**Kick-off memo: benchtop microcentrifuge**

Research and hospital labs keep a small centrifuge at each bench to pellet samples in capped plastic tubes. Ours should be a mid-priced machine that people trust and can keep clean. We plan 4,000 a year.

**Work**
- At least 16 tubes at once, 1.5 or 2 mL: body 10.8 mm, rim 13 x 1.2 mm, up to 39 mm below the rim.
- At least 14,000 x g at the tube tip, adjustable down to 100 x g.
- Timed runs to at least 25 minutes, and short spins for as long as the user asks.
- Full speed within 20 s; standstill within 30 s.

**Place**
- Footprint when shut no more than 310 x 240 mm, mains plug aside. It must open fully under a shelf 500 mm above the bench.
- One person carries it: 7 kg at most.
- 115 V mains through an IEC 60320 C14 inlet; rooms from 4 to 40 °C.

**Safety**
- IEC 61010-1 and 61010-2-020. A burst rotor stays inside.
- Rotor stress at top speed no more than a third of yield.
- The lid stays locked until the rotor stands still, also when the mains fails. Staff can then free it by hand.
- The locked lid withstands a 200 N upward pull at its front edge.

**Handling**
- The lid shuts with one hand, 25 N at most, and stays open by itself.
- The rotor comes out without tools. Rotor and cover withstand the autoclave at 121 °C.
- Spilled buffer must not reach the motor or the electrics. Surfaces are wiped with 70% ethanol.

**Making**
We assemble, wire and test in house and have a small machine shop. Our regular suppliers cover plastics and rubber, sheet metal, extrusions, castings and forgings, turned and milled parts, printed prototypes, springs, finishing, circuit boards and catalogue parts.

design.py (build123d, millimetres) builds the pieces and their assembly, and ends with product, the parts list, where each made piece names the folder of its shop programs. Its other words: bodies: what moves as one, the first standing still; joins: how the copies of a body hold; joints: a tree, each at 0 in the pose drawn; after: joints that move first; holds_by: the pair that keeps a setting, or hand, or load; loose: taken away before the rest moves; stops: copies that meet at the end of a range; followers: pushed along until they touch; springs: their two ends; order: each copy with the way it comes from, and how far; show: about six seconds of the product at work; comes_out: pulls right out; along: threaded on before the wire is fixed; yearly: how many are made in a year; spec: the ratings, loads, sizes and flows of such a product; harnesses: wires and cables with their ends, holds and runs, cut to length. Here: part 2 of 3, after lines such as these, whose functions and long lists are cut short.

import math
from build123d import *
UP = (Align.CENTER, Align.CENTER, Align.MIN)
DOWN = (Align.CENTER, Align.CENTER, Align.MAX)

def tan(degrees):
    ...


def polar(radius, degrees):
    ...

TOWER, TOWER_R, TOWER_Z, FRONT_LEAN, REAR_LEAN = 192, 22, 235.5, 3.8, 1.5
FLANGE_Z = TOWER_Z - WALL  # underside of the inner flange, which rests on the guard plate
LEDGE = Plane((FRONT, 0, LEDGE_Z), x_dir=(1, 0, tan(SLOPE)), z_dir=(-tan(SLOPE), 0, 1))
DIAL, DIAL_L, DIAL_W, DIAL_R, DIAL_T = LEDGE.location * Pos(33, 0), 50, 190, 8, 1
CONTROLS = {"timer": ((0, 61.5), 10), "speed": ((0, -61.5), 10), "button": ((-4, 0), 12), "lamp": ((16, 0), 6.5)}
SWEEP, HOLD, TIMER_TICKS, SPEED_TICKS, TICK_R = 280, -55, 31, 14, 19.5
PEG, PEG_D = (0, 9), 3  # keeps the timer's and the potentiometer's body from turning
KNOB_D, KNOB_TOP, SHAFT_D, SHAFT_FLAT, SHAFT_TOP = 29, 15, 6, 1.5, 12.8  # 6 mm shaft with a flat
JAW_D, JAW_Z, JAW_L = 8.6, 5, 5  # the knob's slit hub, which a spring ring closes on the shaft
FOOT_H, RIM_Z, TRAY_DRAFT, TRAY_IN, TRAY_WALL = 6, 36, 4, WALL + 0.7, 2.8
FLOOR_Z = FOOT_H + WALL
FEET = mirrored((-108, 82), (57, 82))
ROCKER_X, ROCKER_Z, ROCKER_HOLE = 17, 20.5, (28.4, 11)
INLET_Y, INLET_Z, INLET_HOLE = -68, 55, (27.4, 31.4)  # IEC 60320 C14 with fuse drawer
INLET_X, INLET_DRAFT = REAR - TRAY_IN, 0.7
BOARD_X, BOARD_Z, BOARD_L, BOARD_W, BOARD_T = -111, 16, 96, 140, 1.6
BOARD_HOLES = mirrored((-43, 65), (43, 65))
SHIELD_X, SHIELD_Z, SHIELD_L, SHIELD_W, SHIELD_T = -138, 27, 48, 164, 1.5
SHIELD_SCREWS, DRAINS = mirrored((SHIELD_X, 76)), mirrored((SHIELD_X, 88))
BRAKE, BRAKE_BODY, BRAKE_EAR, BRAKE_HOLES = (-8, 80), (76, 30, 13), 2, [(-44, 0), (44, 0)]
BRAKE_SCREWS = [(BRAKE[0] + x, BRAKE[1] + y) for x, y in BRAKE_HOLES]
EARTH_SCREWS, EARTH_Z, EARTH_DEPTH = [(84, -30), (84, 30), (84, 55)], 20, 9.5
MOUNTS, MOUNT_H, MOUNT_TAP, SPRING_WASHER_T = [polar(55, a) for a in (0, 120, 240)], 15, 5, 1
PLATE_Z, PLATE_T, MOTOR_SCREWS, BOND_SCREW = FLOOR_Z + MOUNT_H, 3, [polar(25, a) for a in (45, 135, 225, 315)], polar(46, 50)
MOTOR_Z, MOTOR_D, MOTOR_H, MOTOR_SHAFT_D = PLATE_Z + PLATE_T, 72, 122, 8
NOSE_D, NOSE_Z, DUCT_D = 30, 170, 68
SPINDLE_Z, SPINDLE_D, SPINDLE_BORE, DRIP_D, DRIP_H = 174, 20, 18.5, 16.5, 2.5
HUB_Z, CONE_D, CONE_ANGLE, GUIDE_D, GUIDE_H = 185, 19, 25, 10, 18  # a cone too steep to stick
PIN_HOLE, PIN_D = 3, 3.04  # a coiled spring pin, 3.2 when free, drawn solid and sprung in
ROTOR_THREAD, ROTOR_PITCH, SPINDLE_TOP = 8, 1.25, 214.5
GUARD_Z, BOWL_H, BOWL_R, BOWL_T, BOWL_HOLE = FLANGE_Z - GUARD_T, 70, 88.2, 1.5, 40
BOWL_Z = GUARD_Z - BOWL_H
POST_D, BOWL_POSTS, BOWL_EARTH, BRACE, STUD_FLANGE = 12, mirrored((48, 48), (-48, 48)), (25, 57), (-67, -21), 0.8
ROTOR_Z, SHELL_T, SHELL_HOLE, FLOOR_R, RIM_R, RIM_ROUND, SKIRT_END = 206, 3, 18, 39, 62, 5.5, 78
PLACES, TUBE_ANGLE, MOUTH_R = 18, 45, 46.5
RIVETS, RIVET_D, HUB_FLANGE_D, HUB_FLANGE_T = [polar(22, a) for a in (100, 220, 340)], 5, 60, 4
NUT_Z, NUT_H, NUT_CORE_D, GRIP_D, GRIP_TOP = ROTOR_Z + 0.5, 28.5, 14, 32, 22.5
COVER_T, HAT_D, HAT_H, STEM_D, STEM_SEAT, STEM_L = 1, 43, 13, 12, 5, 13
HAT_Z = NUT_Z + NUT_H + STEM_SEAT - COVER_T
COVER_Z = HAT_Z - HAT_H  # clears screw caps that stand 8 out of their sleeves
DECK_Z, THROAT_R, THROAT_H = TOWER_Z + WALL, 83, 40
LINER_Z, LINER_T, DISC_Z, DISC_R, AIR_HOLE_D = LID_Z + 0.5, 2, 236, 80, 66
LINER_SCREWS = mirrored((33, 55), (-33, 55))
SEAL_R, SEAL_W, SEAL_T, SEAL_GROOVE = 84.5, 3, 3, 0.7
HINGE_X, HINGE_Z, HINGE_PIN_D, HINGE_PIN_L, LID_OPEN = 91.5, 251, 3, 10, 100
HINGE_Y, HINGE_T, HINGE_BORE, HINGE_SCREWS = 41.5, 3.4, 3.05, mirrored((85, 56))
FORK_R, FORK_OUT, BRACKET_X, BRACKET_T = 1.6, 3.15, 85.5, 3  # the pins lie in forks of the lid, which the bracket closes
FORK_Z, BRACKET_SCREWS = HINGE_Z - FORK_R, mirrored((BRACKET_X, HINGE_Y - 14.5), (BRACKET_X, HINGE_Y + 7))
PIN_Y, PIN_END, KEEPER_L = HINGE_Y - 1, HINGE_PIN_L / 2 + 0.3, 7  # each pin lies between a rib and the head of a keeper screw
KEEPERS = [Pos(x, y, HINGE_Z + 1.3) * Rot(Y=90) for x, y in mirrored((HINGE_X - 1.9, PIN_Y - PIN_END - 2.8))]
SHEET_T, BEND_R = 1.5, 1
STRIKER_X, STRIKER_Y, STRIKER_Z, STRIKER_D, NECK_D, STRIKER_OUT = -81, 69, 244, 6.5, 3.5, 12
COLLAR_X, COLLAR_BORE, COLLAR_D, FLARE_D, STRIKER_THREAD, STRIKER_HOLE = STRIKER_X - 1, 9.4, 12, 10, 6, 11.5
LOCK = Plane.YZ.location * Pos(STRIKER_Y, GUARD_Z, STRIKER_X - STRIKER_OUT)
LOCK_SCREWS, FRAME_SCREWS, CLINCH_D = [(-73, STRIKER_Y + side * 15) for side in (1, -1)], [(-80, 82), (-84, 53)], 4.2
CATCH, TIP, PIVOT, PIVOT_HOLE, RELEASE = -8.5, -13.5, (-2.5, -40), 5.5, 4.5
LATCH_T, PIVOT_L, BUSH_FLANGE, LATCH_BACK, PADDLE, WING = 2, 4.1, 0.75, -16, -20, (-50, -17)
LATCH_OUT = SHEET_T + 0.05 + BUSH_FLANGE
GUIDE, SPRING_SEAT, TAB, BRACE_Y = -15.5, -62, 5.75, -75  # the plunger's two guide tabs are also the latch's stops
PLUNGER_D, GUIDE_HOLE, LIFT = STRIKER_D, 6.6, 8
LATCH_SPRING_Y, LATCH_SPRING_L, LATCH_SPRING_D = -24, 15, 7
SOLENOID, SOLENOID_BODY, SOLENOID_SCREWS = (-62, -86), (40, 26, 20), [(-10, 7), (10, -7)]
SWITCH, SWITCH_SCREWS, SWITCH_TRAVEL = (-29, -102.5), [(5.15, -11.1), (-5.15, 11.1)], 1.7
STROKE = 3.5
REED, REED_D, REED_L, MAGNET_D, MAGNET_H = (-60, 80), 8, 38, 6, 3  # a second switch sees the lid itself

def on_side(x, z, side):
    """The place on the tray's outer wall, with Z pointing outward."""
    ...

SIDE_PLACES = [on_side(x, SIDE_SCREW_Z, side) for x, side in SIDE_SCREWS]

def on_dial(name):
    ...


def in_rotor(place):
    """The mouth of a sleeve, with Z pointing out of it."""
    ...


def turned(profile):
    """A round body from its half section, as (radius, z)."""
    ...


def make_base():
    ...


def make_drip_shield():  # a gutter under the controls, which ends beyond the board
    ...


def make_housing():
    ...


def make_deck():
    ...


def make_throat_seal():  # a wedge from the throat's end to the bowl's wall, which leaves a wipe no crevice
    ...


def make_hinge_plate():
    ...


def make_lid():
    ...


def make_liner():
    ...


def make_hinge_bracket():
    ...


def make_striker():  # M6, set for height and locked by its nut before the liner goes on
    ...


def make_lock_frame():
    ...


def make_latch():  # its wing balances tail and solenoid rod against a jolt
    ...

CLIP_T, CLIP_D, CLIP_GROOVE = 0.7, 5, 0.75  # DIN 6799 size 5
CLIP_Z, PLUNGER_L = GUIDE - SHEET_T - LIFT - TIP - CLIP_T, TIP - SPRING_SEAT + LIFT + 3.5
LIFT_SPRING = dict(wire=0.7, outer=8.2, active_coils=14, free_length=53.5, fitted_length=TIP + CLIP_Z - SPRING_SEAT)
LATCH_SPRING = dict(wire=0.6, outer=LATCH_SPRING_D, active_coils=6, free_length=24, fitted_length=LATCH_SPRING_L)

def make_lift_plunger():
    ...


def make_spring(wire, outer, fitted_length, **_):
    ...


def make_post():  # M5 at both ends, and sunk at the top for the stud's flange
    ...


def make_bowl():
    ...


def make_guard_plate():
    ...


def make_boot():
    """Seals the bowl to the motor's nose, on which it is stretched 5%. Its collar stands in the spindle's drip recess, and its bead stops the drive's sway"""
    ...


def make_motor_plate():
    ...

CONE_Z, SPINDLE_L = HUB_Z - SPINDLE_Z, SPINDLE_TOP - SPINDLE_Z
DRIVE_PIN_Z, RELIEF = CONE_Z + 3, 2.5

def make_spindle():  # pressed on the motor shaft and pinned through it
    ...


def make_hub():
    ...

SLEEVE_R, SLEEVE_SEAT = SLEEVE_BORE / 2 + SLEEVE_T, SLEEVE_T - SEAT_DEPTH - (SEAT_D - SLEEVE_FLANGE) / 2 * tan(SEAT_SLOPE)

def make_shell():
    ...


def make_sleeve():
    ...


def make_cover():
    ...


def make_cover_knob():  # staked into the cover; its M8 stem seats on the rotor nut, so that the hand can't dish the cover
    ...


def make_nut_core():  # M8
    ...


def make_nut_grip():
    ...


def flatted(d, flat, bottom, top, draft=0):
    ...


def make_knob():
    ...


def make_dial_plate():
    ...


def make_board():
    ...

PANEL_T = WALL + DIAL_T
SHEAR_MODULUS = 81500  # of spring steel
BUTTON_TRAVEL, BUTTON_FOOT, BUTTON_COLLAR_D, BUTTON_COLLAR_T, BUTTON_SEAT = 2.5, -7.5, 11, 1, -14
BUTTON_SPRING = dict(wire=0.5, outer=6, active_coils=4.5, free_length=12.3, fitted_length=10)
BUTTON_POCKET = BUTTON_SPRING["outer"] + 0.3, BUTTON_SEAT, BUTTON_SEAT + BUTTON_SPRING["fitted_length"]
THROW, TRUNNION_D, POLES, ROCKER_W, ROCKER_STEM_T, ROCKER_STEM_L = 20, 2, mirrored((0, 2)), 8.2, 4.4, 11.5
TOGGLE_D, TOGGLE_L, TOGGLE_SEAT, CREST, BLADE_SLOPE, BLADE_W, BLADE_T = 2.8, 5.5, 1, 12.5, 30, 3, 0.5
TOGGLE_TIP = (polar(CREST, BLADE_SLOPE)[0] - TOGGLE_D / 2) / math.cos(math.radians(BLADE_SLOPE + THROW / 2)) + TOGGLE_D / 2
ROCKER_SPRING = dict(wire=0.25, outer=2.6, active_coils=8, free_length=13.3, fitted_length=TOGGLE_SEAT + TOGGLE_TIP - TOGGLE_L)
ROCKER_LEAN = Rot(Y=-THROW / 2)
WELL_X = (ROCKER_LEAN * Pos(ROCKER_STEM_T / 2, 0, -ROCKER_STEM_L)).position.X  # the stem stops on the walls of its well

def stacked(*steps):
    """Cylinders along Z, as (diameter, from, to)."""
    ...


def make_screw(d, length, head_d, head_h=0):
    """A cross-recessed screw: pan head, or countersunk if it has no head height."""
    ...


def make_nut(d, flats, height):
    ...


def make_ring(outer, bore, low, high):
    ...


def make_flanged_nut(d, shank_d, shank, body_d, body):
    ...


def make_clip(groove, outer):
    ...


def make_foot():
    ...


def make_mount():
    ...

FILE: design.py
def make_motor():  # its fan draws air in at the tail and blows it out under the nose
    nose = NOSE_Z - MOTOR_Z
    with BuildPart() as part:
        add(stacked((MOTOR_D, 0, 55), (MOTOR_D - 3, 55, MOTOR_H - 23), (MOTOR_D, MOTOR_H - 23, MOTOR_H), (NOSE_D, MOTOR_H, nose)))
        with Locations((0, 0, 38)):
            Cylinder(7, MOTOR_D + 12, rotation=(90, 0, 0))
        with Locations([Location(p, (180, 0, 0)) for p in MOTOR_SCREWS]):
            Hole(2, 8)
        with PolarLocations(13, 6):
            Cylinder(4.5, 5, align=UP, mode=Mode.SUBTRACT)
        with Locations((0, 0, MOTOR_H - 12)), PolarLocations(MOTOR_D / 2, 8):
            Box(8, 16, 10, mode=Mode.SUBTRACT)
        with Locations((0, 0, nose)):
            Hole(5.02, nose - 10)
    return part.part


def make_motor_shaft():
    foot = SPINDLE_Z - MOTOR_Z
    with BuildPart() as part:
        add(stacked((10, 10, foot + DRIP_H), (MOTOR_SHAFT_D + 0.02, foot + DRIP_H, foot + SPINDLE_BORE - 1)))
        with Locations((0, 0, foot + DRIVE_PIN_Z)):
            Cylinder(PIN_HOLE / 2, SPINDLE_D, rotation=(90, 0, 0), mode=Mode.SUBTRACT)
    return part.part


def make_brake_resistor():
    with BuildPart() as part:
        Box(*BRAKE_BODY, align=UP)
        Box(BRAKE_BODY[0] + 24, BRAKE_BODY[1], BRAKE_EAR, align=UP)
        with Locations([(*p, BRAKE_EAR) for p in BRAKE_HOLES]):
            Hole(2.25)
    return part.part


def make_stud(d, length):
    return stacked((d + 1.5, -STUD_FLANGE, 0), (d, -length, -STUD_FLANGE))


def make_control(name):
    """The body of a timer, potentiometer or push button behind the ledge, with its threaded bush."""
    d = CONTROLS[name][1]
    with BuildPart() as part:
        with Locations((0, 0, -PANEL_T)):
            if name == "timer":
                Box(48, 48, 22, align=DOWN)
            else:
                Cylinder(12 if name == "speed" else 8, 14, align=DOWN)
        add(stacked((d, -PANEL_T, 4)))
        if name != "button":
            add(Pos(*PEG) * stacked((PEG_D, -PANEL_T, -DIAL_T - 0.5)))
        with Locations((0, 0, 4)):
            Hole((9.6 if name == "button" else SHAFT_D + 0.05) / 2, 14)
        if name == "button":
            add(stacked((BUTTON_COLLAR_D + 0.4, BUTTON_FOOT - BUTTON_TRAVEL, BUTTON_FOOT + BUTTON_COLLAR_T), BUTTON_POCKET), mode=Mode.SUBTRACT)
    return part.part


def make_control_shaft():
    with BuildPart() as part:
        add(stacked((SHAFT_D, -10, 5)))
        add(flatted(SHAFT_D, SHAFT_FLAT, 5, SHAFT_TOP))
    return part.part


def make_button():
    with BuildPart() as part:
        add(turned([(0, BUTTON_FOOT), (4.75, BUTTON_FOOT), (4.75, 11.5), (4, 12.5), (0, 12.5)]))
        add(stacked((BUTTON_COLLAR_D, BUTTON_FOOT, BUTTON_FOOT + BUTTON_COLLAR_T)))
        add(stacked(BUTTON_POCKET), mode=Mode.SUBTRACT)
    return part.part


def make_button_ring():
    return turned([(6, 0), (9, 0), (9, 4), (8, 5), (4.9, 5), (4.9, 4.2), (6, 4.2)])


def make_lamp():
    r = CONTROLS["lamp"][1] / 2
    return turned([(0, -18), (r, -18), (r, -8), (r + 0.45, -PANEL_T), (r, -PANEL_T), (r, 0), (4.25, 0), (4.25, 4), (3.5, 5), (0, 5)])


def snap_in(hole, bezel, depth, wall):
    """A unit that snaps into a rectangular hole: body, bezel and two barbs."""
    with BuildPart() as part:
        Box(hole[0] - 0.4, hole[1] - 0.6, depth, align=DOWN)
        Box(*bezel, align=UP)
        with BuildSketch(Plane.XZ):
            Polygon(*[(side * (hole[0] / 2 + out), z) for side, out, z in ((1, 0.5, -wall), (-1, 0.5, -wall), (-1, -0.2, -wall - 6), (1, -0.2, -wall - 6))], align=None)
        extrude(amount=2.5, both=True)
    return part.part


def make_contact_blade():  # a see-saw, drawn fixed as the ridge that its two rest positions form
    end = -CREST - WELL_X * tan(BLADE_SLOPE)
    with BuildPart() as part:
        with BuildSketch(Plane.XZ):
            with BuildLine():
                FilletPolyline((-WELL_X, end), (0, -CREST), (WELL_X, end), radius=2 * BLADE_T)
                offset(amount=BLADE_T, side=Side.RIGHT)
            make_face()
        extrude(amount=BLADE_W / 2, both=True)
    return part.part


def make_rocker_plunger():  # greased
    with BuildPart() as part, Locations((0, 0, TOGGLE_D / 2)):
        Cylinder(TOGGLE_D / 2, TOGGLE_L - TOGGLE_D / 2, align=UP)
        Sphere(TOGGLE_D / 2)
    return part.part


def make_rocker():
    floor = CREST + WELL_X * tan(BLADE_SLOPE) + polar(BLADE_T, BLADE_SLOPE)[0]
    with BuildPart() as part:
        add(snap_in(ROCKER_HOLE, (32, 13, 1.5), 18, TRAY_WALL - 0.4))
        Box(23.4, ROCKER_W + 0.2, 14, mode=Mode.SUBTRACT)
        Box(2 * WELL_X, ROCKER_W + 0.2, ROCKER_STEM_L + 0.5, align=DOWN, mode=Mode.SUBTRACT)
        with Locations(POLES):
            Box(2 * WELL_X, BLADE_W, floor, align=DOWN, mode=Mode.SUBTRACT)
        Cylinder(TRUNNION_D / 2 + 0.05, ROCKER_HOLE[1], rotation=(90, 0, 0), mode=Mode.SUBTRACT)
        with Locations((0, 0, -18)), GridLocations(16, 6.4, 2, 2):
            Box(4.8, 0.8, 7, align=DOWN)
    return part.part


def make_rocker_key():
    with BuildPart() as part:
        with BuildSketch(Plane.XZ):
            Polygon((-10.5, 2), (0, 2.8), (10.2, 6), (11, 0), (9, -3), (-10, -1.5), align=None)
        extrude(amount=ROCKER_W / 2, both=True)
        Cylinder(TRUNNION_D / 2, ROCKER_W + 2, rotation=(90, 0, 0))
        with Locations(ROCKER_LEAN):
            Box(ROCKER_STEM_T, ROCKER_W, ROCKER_STEM_L, align=DOWN)
            with Locations(POLES):
                add(stacked((TOGGLE_D + 0.1, -ROCKER_STEM_L, TOGGLE_SEAT)), mode=Mode.SUBTRACT)
    return part.part


INLET_PINS = {"L": (-7, 2), "N": (7, 2), "PE": (0, 6)}


def make_inlet():
    with BuildPart() as part:
        add(snap_in(INLET_HOLE, (31, 35, 2.5), 22, TRAY_WALL - 2 * (INLET_Z - RIM_Z - 2.5) * tan(INLET_DRAFT)))
        with BuildSketch(Plane.XY.offset(2.5)):
            Polygon((-12.2, -4), (12.2, -4), (12.2, 7.5), (7.5, 12.5), (-7.5, 12.5), (-12.2, 7.5), align=None)
            with Locations(list(INLET_PINS.values())):
                Rectangle(2, 4, mode=Mode.SUBTRACT)
        extrude(amount=-17, mode=Mode.SUBTRACT)
        with Locations((0, -11, 2.5)):
            Box(24, 8, 0.8, align=UP)
        with Locations([(*p, -22) for p in INLET_PINS.values()]):
            Box(0.8, 4.8, 7, align=DOWN)
    return part.part


def make_solenoid():
    with BuildPart() as part:
        Box(*SOLENOID_BODY, align=UP)
        with Locations((0, 0, SOLENOID_BODY[2] / 2)):
            Cylinder(5.05, SOLENOID_BODY[0], rotation=(0, -90, 0), align=UP, mode=Mode.SUBTRACT)
            Cylinder(1.55, SOLENOID_BODY[0], rotation=(0, 90, 0), mode=Mode.SUBTRACT)
        with Locations([Location(p, (180, 0, 0)) for p in SOLENOID_SCREWS]):
            Hole(1.5, 4.5)
    return part.part


def make_solenoid_rod():
    return stacked((10, -26, -4), (3, -4, PADDLE - SOLENOID[0]))


def make_switch():
    with BuildPart() as part:
        Box(15.6, 28, 10.3, align=UP)
        with Locations([(*p, 10.3) for p in SWITCH_SCREWS]):
            Hole(1.55)
        with Locations((7.8, 9, 6)):
            Box(9, 2.9, 4.1, mode=Mode.SUBTRACT)
    return part.part


def make_switch_button():
    with BuildPart() as part:
        Box(5.5, 2.8, 4, align=(Align.MAX, Align.CENTER, Align.CENTER))
    return part.part


def make_tube():
    """A capped 1.5 mL tube that hangs by its rim on Z = 0."""
    with BuildPart() as part:
        add(turned([(0, -38.5), (1.8, -37.5), (5.35, -20.5), (5.4, 0), (6.5, 0), (6.5, 1.2), (6.2, 1.2), (6.2, 2.4), (0, 2.4)]))
        add(turned([(0, -37.5), (1.1, -37), (4.4, -20.5), (4.5, 1.2), (0, 1.2)]), mode=Mode.SUBTRACT)
    return part.part


def make_rivet():
    grip = SHELL_T + HUB_FLANGE_T
    return stacked((9.5, 0, 1.2), (RIVET_D, -grip, 0), (8, -grip - 1.5, -grip))


FLIP = Rot(X=180)
TUBES = [Pos(Z=ROTOR_Z) * in_rotor(k) * Pos(Z=SLEEVE_SEAT) for k in (4, 4 + PLACES // 2)]
INLET = Plane((INLET_X - (INLET_Z - RIM_Z) * tan(INLET_DRAFT), INLET_Y, INLET_Z), x_dir=(0, 1, 0), z_dir=(1, 0, tan(INLET_DRAFT))).location
ROCKER = on_side(ROCKER_X, ROCKER_Z, -1)
TOGGLES = [ROCKER * ROCKER_LEAN * Pos(*p, -TOGGLE_TIP) for p in POLES]
BUTTON_SPRING_AT = on_dial("button") * Pos(Z=BUTTON_SEAT)
PLUNGER_AT = LOCK * Pos(0, TIP, STRIKER_OUT) * Rot(X=-90)
LATCH_SPRING_AT = LOCK * Pos(LATCH_BACK - LATCH_SPRING_L, LATCH_SPRING_Y, 2.1) * Rot(Y=90)
SOLENOID_AT, SWITCH_AT = LOCK * Pos(*SOLENOID, SHEET_T), LOCK * Pos(*SWITCH, SHEET_T)
ROD_AT = SOLENOID_AT * Pos(Z=SOLENOID_BODY[2] / 2) * Rot(Y=90)
MOTOR_AT, AT_ZERO = Pos(Z=MOTOR_Z), Rot(Z=SWEEP / 2 - 180)
EARTH_POINTS = [*[Pos(*p, EARTH_Z) for p in EARTH_SCREWS], Pos(*BOND_SCREW, MOTOR_Z), Pos(*BOWL_EARTH, BOWL_Z - STUD_FLANGE) * FLIP]
BRAKE_AT, BRAKE_PLACES, REED_AT = Pos(*BRAKE, FLOOR_Z), [Pos(*p, FOOT_H) * FLIP for p in BRAKE_SCREWS], Pos(*REED, TOWER_Z - 0.5)
WASHER_T, LUG_RING_T = 0.5, 0.8  # toothed and conical washers are drawn pressed flat
MOUNT_PLACES = [Pos(*p, FOOT_H) * FLIP for p in MOUNTS] + [Pos(*p, MOTOR_Z) for p in MOUNTS]
MOTOR_PLACES = [Pos(*p, PLATE_Z) * FLIP for p in MOTOR_SCREWS]

if __name__ == "__main__":
    m3x5, m3x16, m4x8, m5x12 = make_screw(3, 5, 5.6, 2.4), make_screw(3, 16, 5.6, 2.4), make_screw(4, 8, 8, 3.1), make_screw(5, 12, 9.5, 3.7)
    m4x10, m4_nut = make_screw(4, 10, 8, 3.1), make_nut(4, 7, 3.2)
    tapping, sunk, sunk_m3 = make_screw(3.5, 9.5, 6.6, 2.9), make_screw(3.5, 13, 7.3), make_screw(3, 8, 6.7)
    foot, mount, post, sleeve, rivet, tube, knob = make_foot(), make_mount(), make_post(), make_sleeve(), make_rivet(), make_tube(), make_knob()
    insert, clinch_nut = make_flanged_nut(4, 5.04, 3, 8, 3), make_flanged_nut(3, CLINCH_D, 0.9, 6.3, 1.5)
    hinge_pin, panel_nut = stacked((HINGE_PIN_D, 0, HINGE_PIN_L)), make_nut(10, 14, 2.5)
    blade, rocker_plunger, rocker_spring = make_contact_blade(), make_rocker_plunger(), make_spring(**ROCKER_SPRING)
    assembly = Compound(children=[
        make_base(),  # Base-1
        *[Pos(*p) * foot for p in FEET],  # Foot
        *[Pos(*p, FOOT_H - 2) * FLIP * tapping for p in FEET],  # Foot screw
        ROCKER * make_rocker(),  # Mains switch-1
        ROCKER * make_rocker_key(),  # Rocker-1
        *[ROCKER * Pos(*p) * blade for p in POLES],  # Contact blade
        *[place * rocker_plunger for place in TOGGLES],  # Rocker plunger
        *[place * Pos(Z=TOGGLE_L) * rocker_spring for place in TOGGLES],  # Rocker spring
        INLET * make_inlet(),  # Mains inlet-1
        *[place * make_ring(8, 4.3, 0, WASHER_T) for place in EARTH_POINTS + BRAKE_PLACES],  # Earth lock washer
        *[place * Pos(Z=WASHER_T + LUG_RING_T) * m4x8 for place in EARTH_POINTS[:4]],  # Earth screw
        EARTH_POINTS[3] * Pos(Z=-PLATE_T) * FLIP * m4_nut,  # Earth nut-1
        EARTH_POINTS[4] * Pos(Z=WASHER_T + LUG_RING_T) * m4_nut,  # Earth nut-2
        BRAKE_AT * make_brake_resistor(),  # Brake resistor-1
        *[place * Pos(Z=WASHER_T) * m4x10 for place in BRAKE_PLACES],  # Resistor screw
        *[BRAKE_AT * Pos(*p, BRAKE_EAR) * m4_nut for p in BRAKE_HOLES],  # Resistor nut
        Pos(BOARD_X, 0, BOARD_Z) * make_board(),  # Control board-1
        *[Pos(BOARD_X + x, y, BOARD_Z + BOARD_T) * tapping for x, y in BOARD_HOLES],  # Board screw
        Pos(SHIELD_X, 0, SHIELD_Z) * make_drip_shield(),  # Drip shield-1
        *[Pos(*p, SHIELD_Z + SHIELD_T) * tapping for p in SHIELD_SCREWS],  # Shield screw
        *[Pos(*p, FLOOR_Z) * mount for p in MOUNTS],  # Motor mount
        *[place * make_ring(9, 4.3, 0, SPRING_WASHER_T) for place in MOUNT_PLACES + MOTOR_PLACES],  # Conical washer
        *[place * Pos(Z=SPRING_WASHER_T) * m4x8 for place in MOUNT_PLACES],  # Mount screw
        Pos(Z=PLATE_Z) * make_motor_plate(),  # Motor plate-1
        *[place * Pos(Z=SPRING_WASHER_T) * m4x10 for place in MOTOR_PLACES],  # Motor screw
        MOTOR_AT * make_motor(),  # Motor-1
        MOTOR_AT * make_motor_shaft(),  # Motor shaft-1
        Pos(Z=SPINDLE_Z) * make_spindle(),  # Spindle-1
        Pos(0, 12, SPINDLE_Z + DRIVE_PIN_Z) * Rot(X=90) * stacked((PIN_D, 0, 24)),  # Drive pin-1
        *[Pos(*p, FLOOR_Z) * post for p in BOWL_POSTS],  # Post
        *[Pos(*p, FOOT_H) * FLIP * m5x12 for p in BOWL_POSTS],  # Post screw
        Pos(Z=BOWL_Z) * make_bowl(),  # Guard bowl-1
        Pos(Z=GUARD_Z) * make_guard_plate(),  # Guard plate-1
        *[Pos(*p, BOWL_Z) * make_stud(5, 10) for p in BOWL_POSTS],  # Post stud
        *[Pos(*p, BOWL_Z) * make_stud(4, 12) for p in (BOWL_EARTH, BRACE)],  # Bowl stud
        Pos(Z=BOWL_Z) * make_boot(),  # Motor boot-1
        REED_AT * stacked((REED_D, -REED_L, 0)),  # Reed switch-1
        Pos(*REED, GUARD_Z) * FLIP * make_nut(REED_D, 13, 4),  # Reed nut-1
        LOCK * make_lock_frame(),  # Lock frame-1
        *[Pos(*p, GUARD_Z - SHEET_T) * FLIP * clinch_nut for p in FRAME_SCREWS],  # Clinch nut
        *[Pos(*p, FLANGE_Z) * sunk_m3 for p in FRAME_SCREWS],  # Frame screw
        *[Pos(*BRACE, GUARD_Z + BRACE_Y) * place * m4_nut for place in (Pos(), Pos(Z=-SHEET_T) * FLIP)],  # Brace nut
        LOCK * Pos(Z=LATCH_OUT) * make_latch(),  # Latch-1
        LOCK * Pos(*PIVOT, LATCH_OUT) * FLIP * make_flanged_nut(4.04, PIVOT_HOLE + 0.04, 4 - BUSH_FLANGE, 9, BUSH_FLANGE),  # Latch bush-1
        LOCK * Pos(*PIVOT, SHEET_T) * stacked((3, -4.5, 0), (4, 0, PIVOT_L), (7, PIVOT_L, PIVOT_L + 1.8)),  # Latch pivot-1
        LOCK * Pos(*PIVOT) * FLIP * make_nut(3, 5.5, 2.4),  # Pivot nut-1
        LATCH_SPRING_AT * make_spring(**LATCH_SPRING),  # Latch spring-1
        PLUNGER_AT * make_lift_plunger(),  # Lift plunger-1
        PLUNGER_AT * Pos(Z=SPRING_SEAT - TIP) * make_spring(**LIFT_SPRING),  # Lift spring-1
        PLUNGER_AT * Pos(Z=CLIP_Z) * Rot(Z=180) * make_clip(CLIP_D, 11),  # Plunger clip-1
        SOLENOID_AT * make_solenoid(),  # Solenoid-1
        ROD_AT * make_solenoid_rod(),  # Solenoid rod-1
        *[SOLENOID_AT * Pos(*p, -SHEET_T) * FLIP * m3x5 for p in SOLENOID_SCREWS],  # Solenoid screw
        SWITCH_AT * make_switch(),  # Lid switch-1
        SWITCH_AT * Pos(PADDLE - SWITCH[0], 9, 6) * make_switch_button(),  # Lid switch button-1
        *[SWITCH_AT * Pos(*p, 10.3) * m3x16 for p in SWITCH_SCREWS],  # Switch screw
        *[SWITCH_AT * Pos(*p, -SHEET_T) * FLIP * make_nut(3, 5.5, 4) for p in SWITCH_SCREWS],  # Switch nut
        Pos(Z=HUB_Z) * make_hub(),  # Rotor hub-1
        Pos(Z=ROTOR_Z) * make_shell(),  # Rotor shell-1
        *[Pos(*p, ROTOR_Z) * rivet for p in RIVETS],  # Rivet
        *[Pos(Z=ROTOR_Z) * in_rotor(k) * Pos(Z=SLEEVE_SEAT) * sleeve for k in range(PLACES)],  # Sleeve
        *[place * tube for place in TUBES],  # Tube
        Pos(Z=NUT_Z) * make_nut_core(),  # Rotor nut-1
        Pos(Z=NUT_Z) * make_nut_grip(),  # Nut grip-1
        Pos(Z=COVER_Z) * make_cover(),  # Rotor cover-1
        Pos(Z=HAT_Z + COVER_T) * make_cover_knob(),  # Cover knob-1
        make_housing(),  # Housing-1
        *[place * Pos(Z=0.4 - TRAY_WALL - 3) * FLIP * insert for place in SIDE_PLACES],  # Insert
        *[place * m4x8 for place in SIDE_PLACES],  # Housing screw
        DIAL * Pos(Z=-DIAL_T) * make_dial_plate(),  # Dial plate-1
        on_dial("timer") * make_control("timer"),  # Timer-1
        on_dial("timer") * AT_ZERO * make_control_shaft(),  # Timer shaft-1
        on_dial("speed") * make_control("speed"),  # Potentiometer-1
        on_dial("speed") * AT_ZERO * make_control_shaft(),  # Potentiometer shaft-1
        *[on_dial(name) * panel_nut for name in ("timer", "speed")],  # Panel nut
        *[on_dial(name) * AT_ZERO * knob for name in ("timer", "speed")],  # Knob
        *[on_dial(name) * make_ring(JAW_D + 0.8, JAW_D, JAW_Z, JAW_Z + 3) for name in ("timer", "speed")],  # Knob ring
        on_dial("button") * make_control("button"),  # Push switch-1
        on_dial("button") * make_button(),  # Button-1
        BUTTON_SPRING_AT * make_spring(**BUTTON_SPRING),  # Button spring-1
        on_dial("button") * make_button_ring(),  # Ring nut-1
        on_dial("lamp") * make_lamp(),  # Lamp-1
        make_deck(),  # Deck-1
        Pos(Z=DECK_Z - THROAT_H) * make_throat_seal(),  # Throat seal-1
        *[Pos(*p, DECK_Z) * sunk_m3 for p in LOCK_SCREWS],  # Lock screw
        make_hinge_plate(),  # Hinge plate-1
        *[Pos(*p, DECK_Z) * make_screw(4, 10, 7.5) for p in HINGE_SCREWS],  # Hinge screw
        *[Pos(HINGE_X, side * PIN_Y + HINGE_PIN_L / 2, HINGE_Z) * Rot(X=90) * hinge_pin for side in (1, -1)],  # Hinge pin
        make_lid(),  # Lid-1
        *[place * m3x5 for place in KEEPERS],  # Keeper screw
        Pos(*REED, LINER_Z + LINER_T + 0.1) * stacked((MAGNET_D, 0, MAGNET_H)),  # Lid magnet-1
        Pos(Z=FORK_Z - BRACKET_T) * make_hinge_bracket(),  # Hinge bracket-1
        *[Pos(*p, FORK_Z - BRACKET_T) * FLIP * tapping for p in BRACKET_SCREWS],  # Bracket screw
        make_liner(),  # Lid liner-1
        *[Pos(*p, DISC_Z) * FLIP * sunk for p in LINER_SCREWS],  # Liner screw
        Pos(Z=LINER_Z + SEAL_GROOVE) * make_ring(2 * (SEAL_R + SEAL_W), 2 * SEAL_R, -SEAL_T, 0),  # Lid seal-1
        Pos(STRIKER_X, STRIKER_Y, STRIKER_Z) * make_striker(),  # Striker-1
        Pos(STRIKER_X, STRIKER_Y, STRIKER_Z) * FLIP * make_nut(STRIKER_THREAD, 10, 3),  # Striker nut-1
    ])


def at(place, *point):
    return tuple((place * Pos(*point)).position)


def way(place, *direction):
    return tuple((place * Pos(*direction)).position - place.position)


def copies(name, *numbers):
    return [f"{name}-{k}" for k in (range(1, numbers[0] + 1) if len(numbers) == 1 else numbers)]


def made(folder, material, finish, **more):
    return {"folder": folder, "material": material, "finish": finish, **more}


def bought(name, finish, material, grams, **more):
    return {"bought": name, "finish": finish, "material": material, "grams": grams, **more}


def coil(wire, outer, active_coils, free_length, **_):
    rate = SHEAR_MODULUS * wire ** 4 / (8 * (outer - wire) ** 3 * active_coils)
    return f"compression spring {wire} x {outer}, free length {free_length} mm, {rate:.2f} N/mm"


def thread(male, d, pitch, start, end):
    return {"male": male, "d": d, "pitch": pitch, "from": start if isinstance(start, tuple) else (0, 0, start), "to": end if isinstance(end, tuple) else (0, 0, end)}


def step(names, direction=None, travel=30):
    return {"put": [names] if isinstance(names, str) else names, **({"from": direction, "travel": travel} if direction else {})}


def plug(ref, **more):
    return {"board": "Control board-1", "ref": ref, **more}


def wired(copy, by, place, out, *points):
    """Wire ends on a unit, in the unit's own coordinates."""
    middle = [sum(values) / len(points) for values in zip(*points)]
    return {"on": copy, "by": by, "at": at(place, *middle), "out": way(place, *out), "pins": {str(k): at(place, *p) for k, p in enumerate(points, 1)}}


def ring(number, out, on=None):
    return {"on": on or f"Earth screw-{number}", "by": "ring M4", "at": at(EARTH_POINTS[number - 1], 0, 0, WASHER_T), "out": out, "row": way(EARTH_POINTS[number - 1], 0, 0, 1)}


def tie(number, angle, z, along):
    """A cable tie on the side of a post."""
    return {"tie": f"Post-{number}", "at": at(Pos(*BOWL_POSTS[number - 1]), *polar(POST_D / 2 + 2.5, angle), z), "along": along}

def act(name, joint, grip, place, by, curve, hold="Base-1"):
    return {"act": name, "joint": joint, "from": curve[0][0], "to": curve[-1][0], "grip": grip, "at": place, "hold": hold, "by": by, "curve": curve, "source": "worked"}


X, Y, Z, BELOW = (1, 0, 0), (0, 1, 0), (0, 0, 1), (0, 0, -1)
AHEAD, RIGHT = (-1, 0, 0), (0, -1, 0)
NORMAL, UNDER = tuple(LEDGE.z_dir), tuple(-LEDGE.z_dir)
PAINT, PLASTIC, BLACK = "#e6e5d8 paint", "#e6e5d2 plastic", "black plastic"
MOTOR = "DC motor 90 V 170 W 14000 rpm with cooling fan, Hall pickup and thermal fuse"
TIMER, POTENTIOMETER = "clockwork timer switch 30 min with hold position, 6 mm D shaft", "potentiometer 10k, 6 mm D shaft"
PUSH = "momentary push switch M12, 4 N, with " + coil(**BUTTON_SPRING)
MAINS_SWITCH = "rocker switch 2-pole 250 V 6 A, 48 N mm, each pole with " + coil(**ROCKER_SPRING)
LOCK_COIL, LID_SWITCH = "push solenoid 12 V 9 W, frame 40 x 26 x 20, 8 N at 4 mm", "microswitch V3 0.5 N"
TURNS, LIFT_OUT = 6.5 * 360, 70
OFF = 360 * LIFT_OUT / ROTOR_PITCH
OPEN = {"unlock": STROKE, "lid": LID_OPEN}

product = {
    "name": "Benchtop microcentrifuge, 18 x 1.5/2 mL",
    "yearly": 4000,
    "pieces": {
        "Base": made("base", "aluminium A380", PAINT, threads=[thread(False, 4, 0.7, (*p, EARTH_Z), (*p, EARTH_Z - 8)) for p in EARTH_SCREWS]),
        "Housing": made("housing", "ABS V0", PLASTIC),
        "Deck": made("deck", "ABS V0", PLASTIC),
        "Hinge plate": made("hinge_plate", "zinc", PAINT),
        "Lid": made("lid", "aluminium A380", PAINT, threads=[thread(False, STRIKER_THREAD, 1, (STRIKER_X, STRIKER_Y, STRIKER_Z), (STRIKER_X, STRIKER_Y, STRIKER_Z + 10)),
                                                             *[thread(False, 3, 0.5, at(place, 0, 0, 0), at(place, 0, 0, -KEEPER_L)) for place in KEEPERS]]),
        "Lid liner": made("liner", "ABS V0", PLASTIC),
        "Throat seal": made("throat_seal", "rubber EPDM", "black rubber"),
        "Motor boot": made("boot", "rubber EPDM", "black rubber"),
        "Drip shield": made("drip_shield", "ABS V0", PLASTIC),
        "Hinge bracket": made("hinge_bracket", "mild steel S235", "zinc steel"),
        "Striker": made("striker", "stainless steel 303", "stainless steel", threads=[thread(True, STRIKER_THREAD, 1, -4.5, 8)]),
        "Lock frame": made("lock_frame", "steel DC01", "zinc steel"),
        "Latch": made("latch", "structural steel S355", "zinc steel"),
        "Latch spring": made("latch_spring", "stainless spring steel 301", "steel"),
        "Lift plunger": made("lift_plunger", "acetal (POM)", BLACK),
        "Lift spring": made("lift_spring", "stainless spring steel 301", "steel"),
        "Post": made("post", "aluminium 6061-T6", "aluminium"),
        "Guard bowl": made("bowl", "steel DC01", "black paint"),
        "Guard plate": made("guard_plate", "mild steel S235", "black paint"),
        "Motor plate": made("motor_plate", "mild steel S235", "zinc steel"),
        "Spindle": made("spindle", "stainless steel 303", "stainless steel", threads=[thread(True, ROTOR_THREAD, ROTOR_PITCH, CONE_Z + GUIDE_H + RELIEF, SPINDLE_L)]),
        "Rotor hub": made("hub", "aluminium 6061-T6", "aluminium"),
        "Rotor shell": made("shell", "aluminium 6061-T6", "aluminium"),
        "Sleeve": made("sleeve", "aluminium 6061-T6", "#1c6ea8 anodised aluminium"),
        "Rotor nut": made("nut_core", "stainless steel 303", "stainless steel", threads=[thread(False, ROTOR_THREAD, ROTOR_PITCH, 0, NUT_H)]),
        "Nut grip": made("nut_grip", "PPS-GF40", BLACK),
        "Rotor cover": made("cover", "aluminium 5052-H32", "aluminium"),
        "Cover knob": made("cover_knob", "aluminium 6061-T6", "black anodised aluminium", set=True, threads=[thread(True, ROTOR_THREAD, ROTOR_PITCH, -STEM_L, -STEM_SEAT - 2)]),
        "Dial plate": made("dial_plate", "ABS", "#b4b7bb plastic"),
        "Knob": made("knob", "ABS", BLACK),
        "Control board": made("board", "FR4", "green"),  # without the controller's program
        "Foot": bought("screw-on rubber foot 27 x 6 with steel washer", "black rubber", "rubber", 3.5),
        "Motor mount": bought("rubber bobbin mount 15 x 15, M4 both ends, 45 Shore A", "black rubber", "rubber NR", 7,
                              threads=[thread(False, 4, 0.7, 0, MOUNT_TAP), thread(False, 4, 0.7, MOUNT_H - MOUNT_TAP, MOUNT_H)]),
        "Motor": bought(MOTOR, "zinc steel", "steel", 1650, threads=[thread(False, 4, 0.7, (*p, 0), (*p, 8)) for p in MOTOR_SCREWS]),
        "Motor shaft": bought(MOTOR, "steel", "steel", 85),
        "Mains switch": bought(MAINS_SWITCH, BLACK, "PA6", 7),
        "Rocker": bought(MAINS_SWITCH, BLACK, "PA6", 1),
        "Contact blade": bought(MAINS_SWITCH, "brass", "brass", 0.1),
        "Rocker plunger": bought(MAINS_SWITCH, "white plastic", "PA6", 0.04),
        "Rocker spring": bought(MAINS_SWITCH, "steel", "spring steel", 0.03),
        "Mains inlet": bought("IEC 60320 C14 inlet with 5 x 20 fuse T 5 A, snap-in", BLACK, "PA6", 16),
        "Timer": bought(TIMER, "zinc steel", "steel", 70, threads=[thread(True, 10, 0.75, -PANEL_T, 4)]),
        "Timer shaft": bought(TIMER, "steel", "steel", 5),
        "Potentiometer": bought(POTENTIOMETER, "zinc steel", "steel", 15, threads=[thread(True, 10, 0.75, -PANEL_T, 4)]),
        "Potentiometer shaft": bought(POTENTIOMETER, "aluminium", "aluminium", 2),
        "Panel nut": bought("panel nut M10 x 0.75", "zinc steel", "steel", 2, threads=[thread(False, 10, 0.75, 0, 2.5)]),
        "Push switch": bought(PUSH, BLACK, "PA6", 5, threads=[thread(True, 12, 0.75, -PANEL_T, 4)]),
        "Button": bought(PUSH, BLACK, "PA6", 1),
        "Button spring": bought(PUSH, "steel", "spring steel", 0.2),
        "Ring nut": bought("bezel ring nut M12 x 0.75", BLACK, "PA6", 1, threads=[thread(False, 12, 0.75, 0, 4)]),
        "Lamp": bought("green LED indicator lamp 12 V 0.2 W, snap-in", "#12803c plastic", "PC", 2),
        "Solenoid": bought(LOCK_COIL, "zinc steel", "steel", 90, threads=[thread(False, 3, 0.5, (*p, 0), (*p, 4.5)) for p in SOLENOID_SCREWS]),
        "Solenoid rod": bought(LOCK_COIL, "steel", "steel", 15),
        "Lid switch": bought(LID_SWITCH, BLACK, "PBT", 6),
        "Lid switch button": bought(LID_SWITCH, "red plastic", "PBT", 0.1),
        "Reed switch": bought("reed switch M8 x 38, normally open, 10 W", BLACK, "PBT", 5, threads=[thread(True, REED_D, 1.25, -REED_L, 0)]),
        "Brake resistor": bought("aluminium-housed braking resistor 15 ohm 60 W with leads", "aluminium", "aluminium", 90),
        "Latch pivot": bought("DIN 923 shoulder screw M3, shoulder 4 x 4", "zinc steel", "steel", 1, threads=[thread(True, 3, 0.5, -4.5, 0)]),
        "Latch bush": bought("PTFE-lined flanged plain bush 4 x 5.5 x 4", "bronze", "steel", 0.5),
        "Post stud": bought("ISO 13918 PT weld stud M5 x 10", "steel", "steel", 1.5, threads=[thread(True, 5, 0.8, -10, -STUD_FLANGE)]),
        "Bowl stud": bought("ISO 13918 PT weld stud M4 x 12", "steel", "steel", 1.1, threads=[thread(True, 4, 0.7, -12, -STUD_FLANGE)]),
        "Earth lock washer": bought("DIN 6798 toothed lock washer A 4.3", "zinc steel", "steel", 0.15),
        "Conical washer": bought("DIN 6796 conical lock washer 4.3", "zinc steel", "steel", 0.4),
        "Post screw": bought("ISO 7045 pan head screw M5 x 12 with locking patch", "zinc steel", "steel", 3.2, threads=[thread(True, 5, 0.8, -12, 0)]),
        "Solenoid screw": bought("ISO 7045 pan head screw M3 x 5 with locking patch", "zinc steel", "steel", 0.7, threads=[thread(True, 3, 0.5, -5, 0)]),
        "Keeper screw": bought("ISO 7045 pan head screw M3 x 5 with locking patch", "zinc steel", "steel", 0.7, threads=[thread(True, 3, 0.5, -5, 0)]),
        "Drive pin": bought("ISO 8750 coiled spring pin 3 x 24", "stainless steel", "stainless steel", 0.9),
        "Insert": bought("knurled brass press-in nut M4 x 6 with flange, for plastics", "brass", "brass", 1.2, threads=[thread(False, 4, 0.7, -3, 3)]),
        "Knob ring": bought("spring steel compression ring for a knob's slit hub", "blackened steel", "spring steel", 0.3),
        "Lid seal": bought("self-adhesive extra soft silicone foam strip 3 x 3, 10 kPa at 25%", "light grey foam", "foam", 0.6),
        "Rivet": bought("flat-head aluminium rivet 5 x 14", "aluminium", "aluminium", 0.8, set=True),
        "Liner screw": bought("ISO 7050 countersunk tapping screw 3.5 x 13", "stainless steel", "stainless steel", 0.9, threads=[thread(True, 3.5, -1.3, -13, -2)]),
        "Hinge screw": bought("ISO 7046 countersunk screw M4 x 10 with locking patch", "stainless steel", "stainless steel", 1.1, threads=[thread(True, 4, 0.7, -10, -2)]),
        **{name: bought("ISO 7046 countersunk screw M3 x 8 with locking patch", "stainless steel", "stainless steel", 0.5, threads=[thread(True, 3, 0.5, -8, -2)])
           for name in ("Lock screw", "Frame screw")},
        "Tube": bought("microcentrifuge tube 1.5 mL, filled", "clear", "PP", 2.5, prop=True),
        **{name: {"bought": size} for size, names in {
            "TAPPING 3.5x9.5": ("Foot screw", "Board screw", "Shield screw", "Bracket screw"), "ISO7045 M4x8": ("Earth screw", "Mount screw", "Housing screw"),
            "ISO7045 M4x10": ("Motor screw", "Resistor screw"), "ISO7045 M3x16": ("Switch screw",), "ISO10511 M3": ("Switch nut",), "ISO4032 M3": ("Pivot nut",),
            "ISO4032 M4": ("Earth nut", "Resistor nut", "Brace nut"), "ISO4035 M6": ("Striker nut",), "ISO4035 M8": ("Reed nut",), "CLINCH M3": ("Clinch nut",),
            "DIN6799 5": ("Plunger clip",), "ISO2338 3x10": ("Hinge pin",), "MAGNET 6x3": ("Lid magnet",)}.items() for name in names},
    },
    "bodies": {
        "frame": ["Base-1"],
        "lid": ["Lid-1", "Lid liner-1", "Lid seal-1", "Hinge bracket-1", "Striker-1", "Striker nut-1", "Lid magnet-1",
                *copies("Bracket screw", 4), *copies("Liner screw", 4), *copies("Keeper screw", 2)],
        "spindle": ["Motor shaft-1", "Spindle-1", "Drive pin-1"],
        "rotor": ["Rotor hub-1", "Rotor shell-1", *copies("Rivet", 3), *copies("Sleeve", PLACES)],
        "nut": ["Rotor nut-1", "Nut grip-1"],
        "cover": ["Rotor cover-1", "Cover knob-1"],
        "tube 1": ["Tube-1"], "tube 2": ["Tube-2"],
        "latch": ["Latch-1", "Latch bush-1"], "rod": ["Solenoid rod-1"], "sensor": ["Lid switch button-1"], "plunger": ["Lift plunger-1", "Plunger clip-1"],
        "timer": ["Timer shaft-1", "Knob-1", "Knob ring-1"], "speed": ["Potentiometer shaft-1", "Knob-2", "Knob ring-2"], "button": ["Button-1"], "rocker": ["Rocker-1"],
        "toggle 1": ["Rocker plunger-1"], "toggle 2": ["Rocker plunger-2"],
    },
    "joins": [
        ["Mains switch-1", "Base-1", "snap"], ["Mains inlet-1", "Base-1", "snap"], ["Lamp-1", "Housing-1", "snap"],
        ["Dial plate-1", "Housing-1", "glue"], ["Lid seal-1", "Lid liner-1", "glue"], ["Lid magnet-1", "Lid-1", "glue"], ["Throat seal-1", "Deck-1", "glue"],
        ["Guard plate-1", "Guard bowl-1", "weld"],  # stitched from outside, clear of the lock
        *[[name, "Guard bowl-1", "weld"] for name in copies("Post stud", 4) + copies("Bowl stud", 2)],  # by capacitor discharge
        ["Motor boot-1", "Guard bowl-1", "snap"], ["Motor boot-1", "Motor-1", "press"], ["Latch bush-1", "Latch-1", "press"], ["Spindle-1", "Motor shaft-1", "press"],
        ["Knob-1", "Timer shaft-1", "press"], ["Knob-2", "Potentiometer shaft-1", "press"],  # pushed on; a sprung ring, drawn as fitted, closes the slit hub
        ["Knob ring-1", "Knob-1", "press"], ["Knob ring-2", "Knob-2", "press"],
        ["Drive pin-1", "Spindle-1", "press"], ["Nut grip-1", "Rotor nut-1", "overmould"], ["Cover knob-1", "Rotor cover-1", "stake"],
        *[[name, "Lock frame-1", "press"] for name in copies("Clinch nut", 2)],
        *[[name, "Housing-1", "press"] for name in copies("Insert", 4)],
        *[[name, "Rotor shell-1", "glue"] for name in copies("Sleeve", PLACES)],  # retaining compound keeps them in when the rotor is washed; seat and bore bear the load
        *[[name, "Rotor hub-1", "stake"] for name in copies("Rivet", 3)],
    ],
    "joints": [
        {"name": "mains", "type": "hinge", "on": "frame", "moves": "rocker", "at": at(ROCKER, 0, 0, 0), "axis": way(ROCKER, 0, 1, 0), "range": [0, THROW],
         "holds_by": ["Rocker plunger-1", "Contact blade-1"]},
        *[{"name": f"toggle {k}", "type": "slide", "on": "rocker", "moves": f"toggle {k}", "at": at(place, 0, 0, TOGGLE_L - 1), "axis": way(place, 0, 0, 1), "range": [0, 1.1]}
          for k, place in enumerate(TOGGLES, 1)],
        {"name": "unlock", "type": "slide", "on": "frame", "moves": "rod", "at": at(ROD_AT, 0, 0, 0), "axis": Y, "range": [0, STROKE]},
        {"name": "latch", "type": "hinge", "on": "frame", "moves": "latch", "at": at(LOCK, *PIVOT, LATCH_OUT + 1), "axis": X, "range": [0, RELEASE]},  # finger and paddle are greased
        {"name": "sensor", "type": "slide", "on": "frame", "moves": "sensor", "at": at(SWITCH_AT, 7, 9, 6), "axis": Y, "range": [0, SWITCH_TRAVEL]},
        {"name": "lid", "type": "hinge", "on": "frame", "moves": "lid", "at": (HINGE_X, 0, HINGE_Z), "axis": Y, "range": [0, LID_OPEN],
         "after": {"unlock": STROKE}, "holds_by": ["Latch-1", "Striker-1"]},
        {"name": "lift", "type": "slide", "on": "frame", "moves": "plunger", "at": at(LOCK, 0, SPRING_SEAT, STRIKER_OUT), "axis": Z, "range": [0, LIFT]},
        {"name": "spin", "type": "hinge", "on": "frame", "moves": "spindle", "at": (0, 0, MOTOR_Z + MOTOR_H / 2), "axis": Z},
        {"name": "nut", "type": "screw", "on": "spindle", "moves": "nut", "at": (0, 0, NUT_Z), "axis": Z, "pitch": ROTOR_PITCH, "range": [0, OFF],
         "comes_out": True, "after": {**OPEN, "cover": OFF}},
        {"name": "cover", "type": "screw", "on": "nut", "moves": "cover", "at": (0, 0, NUT_Z + NUT_H - 5), "axis": Z, "pitch": ROTOR_PITCH, "range": [0, OFF],
         "comes_out": True, "after": OPEN},
        {"name": "rotor", "type": "slide", "on": "spindle", "moves": "rotor", "at": (0, 0, HUB_Z), "axis": Z, "range": [0, LIFT_OUT], "comes_out": True,
         "after": {**OPEN, "cover": OFF, "nut": OFF}, "holds_by": "hand"},
        *[{"name": f"tube {k}", "type": "slide", "on": "rotor", "moves": f"tube {k}", "at": at(place, 0, 0, 0), "axis": way(place, 0, 0, 1), "range": [0, 270],
           "loose": True, "after": {**OPEN, "cover": OFF}} for k, place in enumerate(TUBES, 1)],
        {"name": "timer", "type": "hinge", "on": "frame", "moves": "timer", "at": tuple(on_dial("timer").position), "axis": UNDER, "range": [HOLD, SWEEP],
         "holds_by": ["Timer shaft-1", "Timer-1"]},
        {"name": "speed", "type": "hinge", "on": "frame", "moves": "speed", "at": tuple(on_dial("speed").position), "axis": UNDER, "range": [0, SWEEP],
         "holds_by": ["Potentiometer shaft-1", "Potentiometer-1"]},
        {"name": "button", "type": "slide", "on": "frame", "moves": "button", "at": tuple(on_dial("button").position), "axis": UNDER, "range": [0, BUTTON_TRAVEL]},
    ],
    "stops": [
        {"joint": "lid", "at": LID_OPEN, "between": ["Lid-1", "Hinge plate-1"]},
        {"joint": "latch", "at": 0, "between": ["Latch-1", "Lock frame-1"]},
        {"joint": "latch", "at": RELEASE, "between": ["Latch-1", "Lock frame-1"]},
        {"joint": "lift", "at": LIFT, "between": ["Plunger clip-1", "Lock frame-1"]},
        {"joint": "rotor", "at": 0, "between": ["Rotor hub-1", "Spindle-1"]},
        {"joint": "nut", "at": 0, "between": ["Rotor nut-1", "Rotor hub-1"]},
        {"joint": "cover", "at": 0, "between": ["Cover knob-1", "Rotor nut-1"]},
        *[{"joint": "mains", "at": end, "between": ["Rocker-1", "Mains switch-1"]} for end in (0, THROW)],
        *[{"joint": "button", "at": end, "between": ["Button-1", "Push switch-1"]} for end in (0, BUTTON_TRAVEL)],
    ],
    "followers": [
        {"joint": "latch", "between": ["Latch-1", "Solenoid rod-1"], "toward": -1},
        {"joint": "sensor", "between": ["Lid switch button-1", "Latch-1"], "toward": 1},
        {"joint": "lift", "between": ["Lift plunger-1", "Striker-1"], "toward": 1},
        *[{"joint": f"toggle {k}", "between": [f"Rocker plunger-{k}", f"Contact blade-{k}"], "toward": -1} for k in (1, 2)],
    ],
    "springs": [
        {"copy": "Latch spring-1", "from": ["frame", at(LATCH_SPRING_AT, 0, 0, 0)], "to": ["latch", at(LATCH_SPRING_AT, 0, 0, LATCH_SPRING_L)]},
        {"copy": "Lift spring-1", "from": ["frame", at(LOCK, 0, SPRING_SEAT, STRIKER_OUT)], "to": ["plunger", at(LOCK, 0, TIP + CLIP_Z, STRIKER_OUT)]},
        *[{"copy": f"Rocker spring-{k}", "from": [f"toggle {k}", at(place, 0, 0, TOGGLE_L)], "to": ["rocker", at(place, 0, 0, TOGGLE_TIP + TOGGLE_SEAT)]}
          for k, place in enumerate(TOGGLES, 1)],
        {"copy": "Button spring-1", "from": ["frame", at(BUTTON_SPRING_AT, 0, 0, 0)], "to": ["button", at(BUTTON_SPRING_AT, 0, 0, BUTTON_SPRING["fitted_length"])]},
    ],
    "harnesses": [
        {"name": "Mains", "after": "Post screw-4",
         "ends": {"inlet": wired("Mains inlet-1", "spade 4.8", INLET, BELOW, *[(*INLET_PINS[pin], -29) for pin in "LN"]),
                  "in": wired("Mains switch-1", "spade 4.8", ROCKER, BELOW, (8, 3.2, -25), (8, -3.2, -25))},
         "runs": [["inlet", 80, (42, -64, 52), (27, -50, 36), "in"]],
         "wires": [["L", "inlet.1", "in.1", "AWG18 black", 3.3], ["N", "inlet.2", "in.2", "AWG18 white", 3.3]]},
        {"name": "Switched mains", "after": "Post screw-4",
         "ends": {"out": wired("Mains switch-1", "spade 4.8", ROCKER, BELOW, (-8, 3.2, -25), (-8, -3.2, -25)), "board": plug("J1", out=(0, 0, 1))},
         "holds": {"tie": tie(4, -90, 46, Z)},
         "runs": [["out", 85, (4, -52, 30), (-15, -60, 34), (-40, -62, 33), "tie", 55, (-62, -55, 64), "board"]],
         "wires": [["L", "out.1", "board.3", "AWG18 black", 3.3], ["N", "out.2", "board.1", "AWG18 white", 3.3]]},
        {"name": "Earth", "after": "Post screw-4",
         "ends": {"inlet": wired("Mains inlet-1", "spade 4.8", INLET, BELOW, (*INLET_PINS["PE"], -29)), "base": ring(1, AHEAD)},
         "runs": [["inlet", 100, (52, -62, 70), (60, -40, 58), (60, -30, 30), "base"]],
         "wires": [["PE", "inlet.1", "base.1", "AWG18 green-yellow"]]},
        {"name": "Motor earth", "after": "Post screw-4",
         "ends": {"base": ring(2, AHEAD), "motor": ring(4, (*polar(1, -40), 0))},
         "runs": [["base", 50, (56, 20, 30), "motor"]],
         "wires": [["PE", "base.1", "motor.1", "AWG18 green-yellow"]]},
        {"name": "Bowl earth", "after": "Earth nut-2",
         "ends": {"base": ring(3, AHEAD), "bowl": ring(5, (*polar(1, 25), 0), "Bowl stud-1")},
         "holds": {"tie": tie(1, 30, 100, Z)},
         "runs": [["base", 95, "tie", 75, "bowl"]],
         "wires": [["PE", "base.1", "bowl.1", "AWG18 green-yellow"]]},
        {"name": "Motor", "after": "Post screw-4",
         "ends": {"motor": wired("Motor-1", "lead", MOTOR_AT * Rot(Z=20), AHEAD, *[(-MOTOR_D / 2, y, 50) for y in (-1, 1)]), "board": plug("J2", out=(0, 0, 1)),
                  "brake": wired("Brake resistor-1", "lead", BRAKE_AT, AHEAD, *[(-BRAKE_BODY[0] / 2, y, 8) for y in (-11, -8)])},
         "holds": {"tie": tie(4, 90, 62, BELOW), "low": tie(3, 180, 28, Z), "fork": {"at": (-78, -11, 56), "along": AHEAD}},
         "runs": [["motor", 52, (-48, -26, 80), "tie", 60, (-52, -34, 48), (-62, -18, 52), "fork", 40, "board"],
                  ["brake", 45, (-60, 64, 16), "low", 90, (-57, 42, 42), (-58, 10, 48), (-64, -8, 54), "fork"]],
         "wires": [["BUS", "motor.1", "board.3", "AWG20 red", 2.7], ["MOTOR", "motor.2", "board.2", "AWG20 blue", 2.7],
                   ["BUS", "brake.1", "board.4", "AWG20 white", 1], ["BRAKE", "brake.2", "board.1", "AWG20 white", 1]]},
        {"name": "Pickup", "after": "Post screw-4",
         "ends": {"motor": wired("Motor-1", "lead", MOTOR_AT * Rot(Z=-20), AHEAD, *[(-MOTOR_D / 2, y, 22) for y in (-1.5, 0, 1.5)]), "board": plug("J3")},
         "holds": {"tie": tie(3, -90, 52, Z)},
         "runs": [["motor", 50, (-48, 26, 40), "tie", 80, (-60, 42, 68), (-72, 52, 52), "board"]],
         "wires": [[net, f"motor.{k}", f"board.{k}", "AWG24 " + colour, 0.01] for k, (net, colour) in enumerate((("+12V", "red"), ("TACHO", "yellow"), ("GND", "black")), 1)]},
        {"name": "Lock", "after": "Reed nut-1",
         "ends": {"coil": wired("Solenoid-1", "lead", SOLENOID_AT, RIGHT, (-2, -13, 9), (-2, -13, 11)),
                  "switch": wired("Lid switch-1", "solder", SWITCH_AT, RIGHT, (-3, -14, 6), (3, -14, 6)),
                  "reed": wired("Reed switch-1", "lead", REED_AT, BELOW, (-1, 0, -REED_L), (1, 0, -REED_L)), "board": plug("J5")},
         "holds": {"tie": tie(3, 180, 80, BELOW)},
         "runs": [["coil", 80, (-74, 16, 110), (-60, 40, 98), "tie"], ["switch", 55, (-70, 44, 100), "tie"], ["reed", 135, (-60, 76, 150), (-58, 56, 108), "tie"],
                  ["tie", 85, (-66, 56, 60), (-84, 63, 54), "board"]],
         "wires": [[net, pin, f"board.{k}", "AWG24 " + colour, amps] for k, (net, pin, colour, amps) in enumerate((
             ("+12V", "reed.1", "red", 0.04), ("SHUT", "reed.2", "white", 0.04), ("SHUT", "switch.1", "white", 0.04), ("LOCKED", "switch.2", "orange", 0.04),
             ("FEED", "coil.1", "violet", 0.75), ("SOLENOID", "coil.2", "blue", 0.75)), 1)]},
        {"name": "Panel", "after": "Lamp-1",
         "ends": {"timer": wired("Timer-1", "solder", on_dial("timer"), RIGHT, (-16, -24, -12), (-12, -24, -12)),
                  "button": wired("Push switch-1", "solder", on_dial("button"), BELOW, (0, -2.5, -PANEL_T - 14), (0, 2.5, -PANEL_T - 14)),
                  "lamp": wired("Lamp-1", "lead", on_dial("lamp"), BELOW, (-1, 0, -18), (1, 0, -18)),
                  "speed": wired("Potentiometer-1", "solder", on_dial("speed"), Y, *[(x, 11.8, -10) for x in (-3, 0, 3)]), "board": plug("J4", after="@housing")},
         "holds": {"tape": {"by": "tape", "on": "Housing-1", "at": at(DIAL, -18, 18, -PANEL_T - 3), "along": Y}},
         "runs": [["timer", 55, at(DIAL, -10, 16, -14), at(DIAL, -14, 8, -11), "tape"],
                  ["button", 45, at(DIAL, -11, 0, -25), at(DIAL, -18, 4, -15), "tape"], ["lamp", 65, at(DIAL, 4, 6, -27), at(DIAL, -17, 7, -20), "tape"],
                  ["speed", 75, at(DIAL, -17, -15, -8), "tape"],
                  # long enough to plug in while the housing stands beside the machine
                  {"via": ["tape", 330, (-140, 28, 50), (-112, 22, 52), (-92, 4, 66), (-86, -40, 78), (-84, -46, 104), (-88, -14, 108), (-92, 24, 92), (-97, 46, 62), "board"],
                   "cover": "sleeve"}],
         "wires": [[net, pin, f"board.{k}", "AWG26 " + colour, 0.02] for k, (net, pin, colour) in enumerate((
             ("TIMER", "timer.1", "white"), ("GND", "timer.2", "black"), ("BUTTON", "button.1", "grey"), ("GND", "button.2", "black"), ("+12V", "lamp.1", "red"),
             ("GND", "lamp.2", "black"), ("+3V3", "speed.1", "orange"), ("SPEED", "speed.2", "yellow"), ("GND", "speed.3", "black")), 1)]},
    ],
    "order": [
        step("Base-1"), step(copies("Foot", 4), BELOW), step(copies("Foot screw", 4), BELOW),
        step(["Mains switch-1", "Rocker-1", *copies("Contact blade", 2), *copies("Rocker plunger", 2), *copies("Rocker spring", 2)], way(ROCKER, 0, 0, 1)),
        step("Mains inlet-1", X, 35),
        step("Control board-1", Z, 60), step(copies("Board screw", 4), Z), step("Drip shield-1", Z), step(copies("Shield screw", 2), Z),
        step("Brake resistor-1", Z, 40), step(copies("Earth lock washer", 6, 7), BELOW), step(copies("Resistor screw", 2), BELOW), step(copies("Resistor nut", 2), Z),
        step(copies("Motor mount", 3), Z), step(copies("Conical washer", 3), BELOW), step(copies("Mount screw", 3), BELOW),
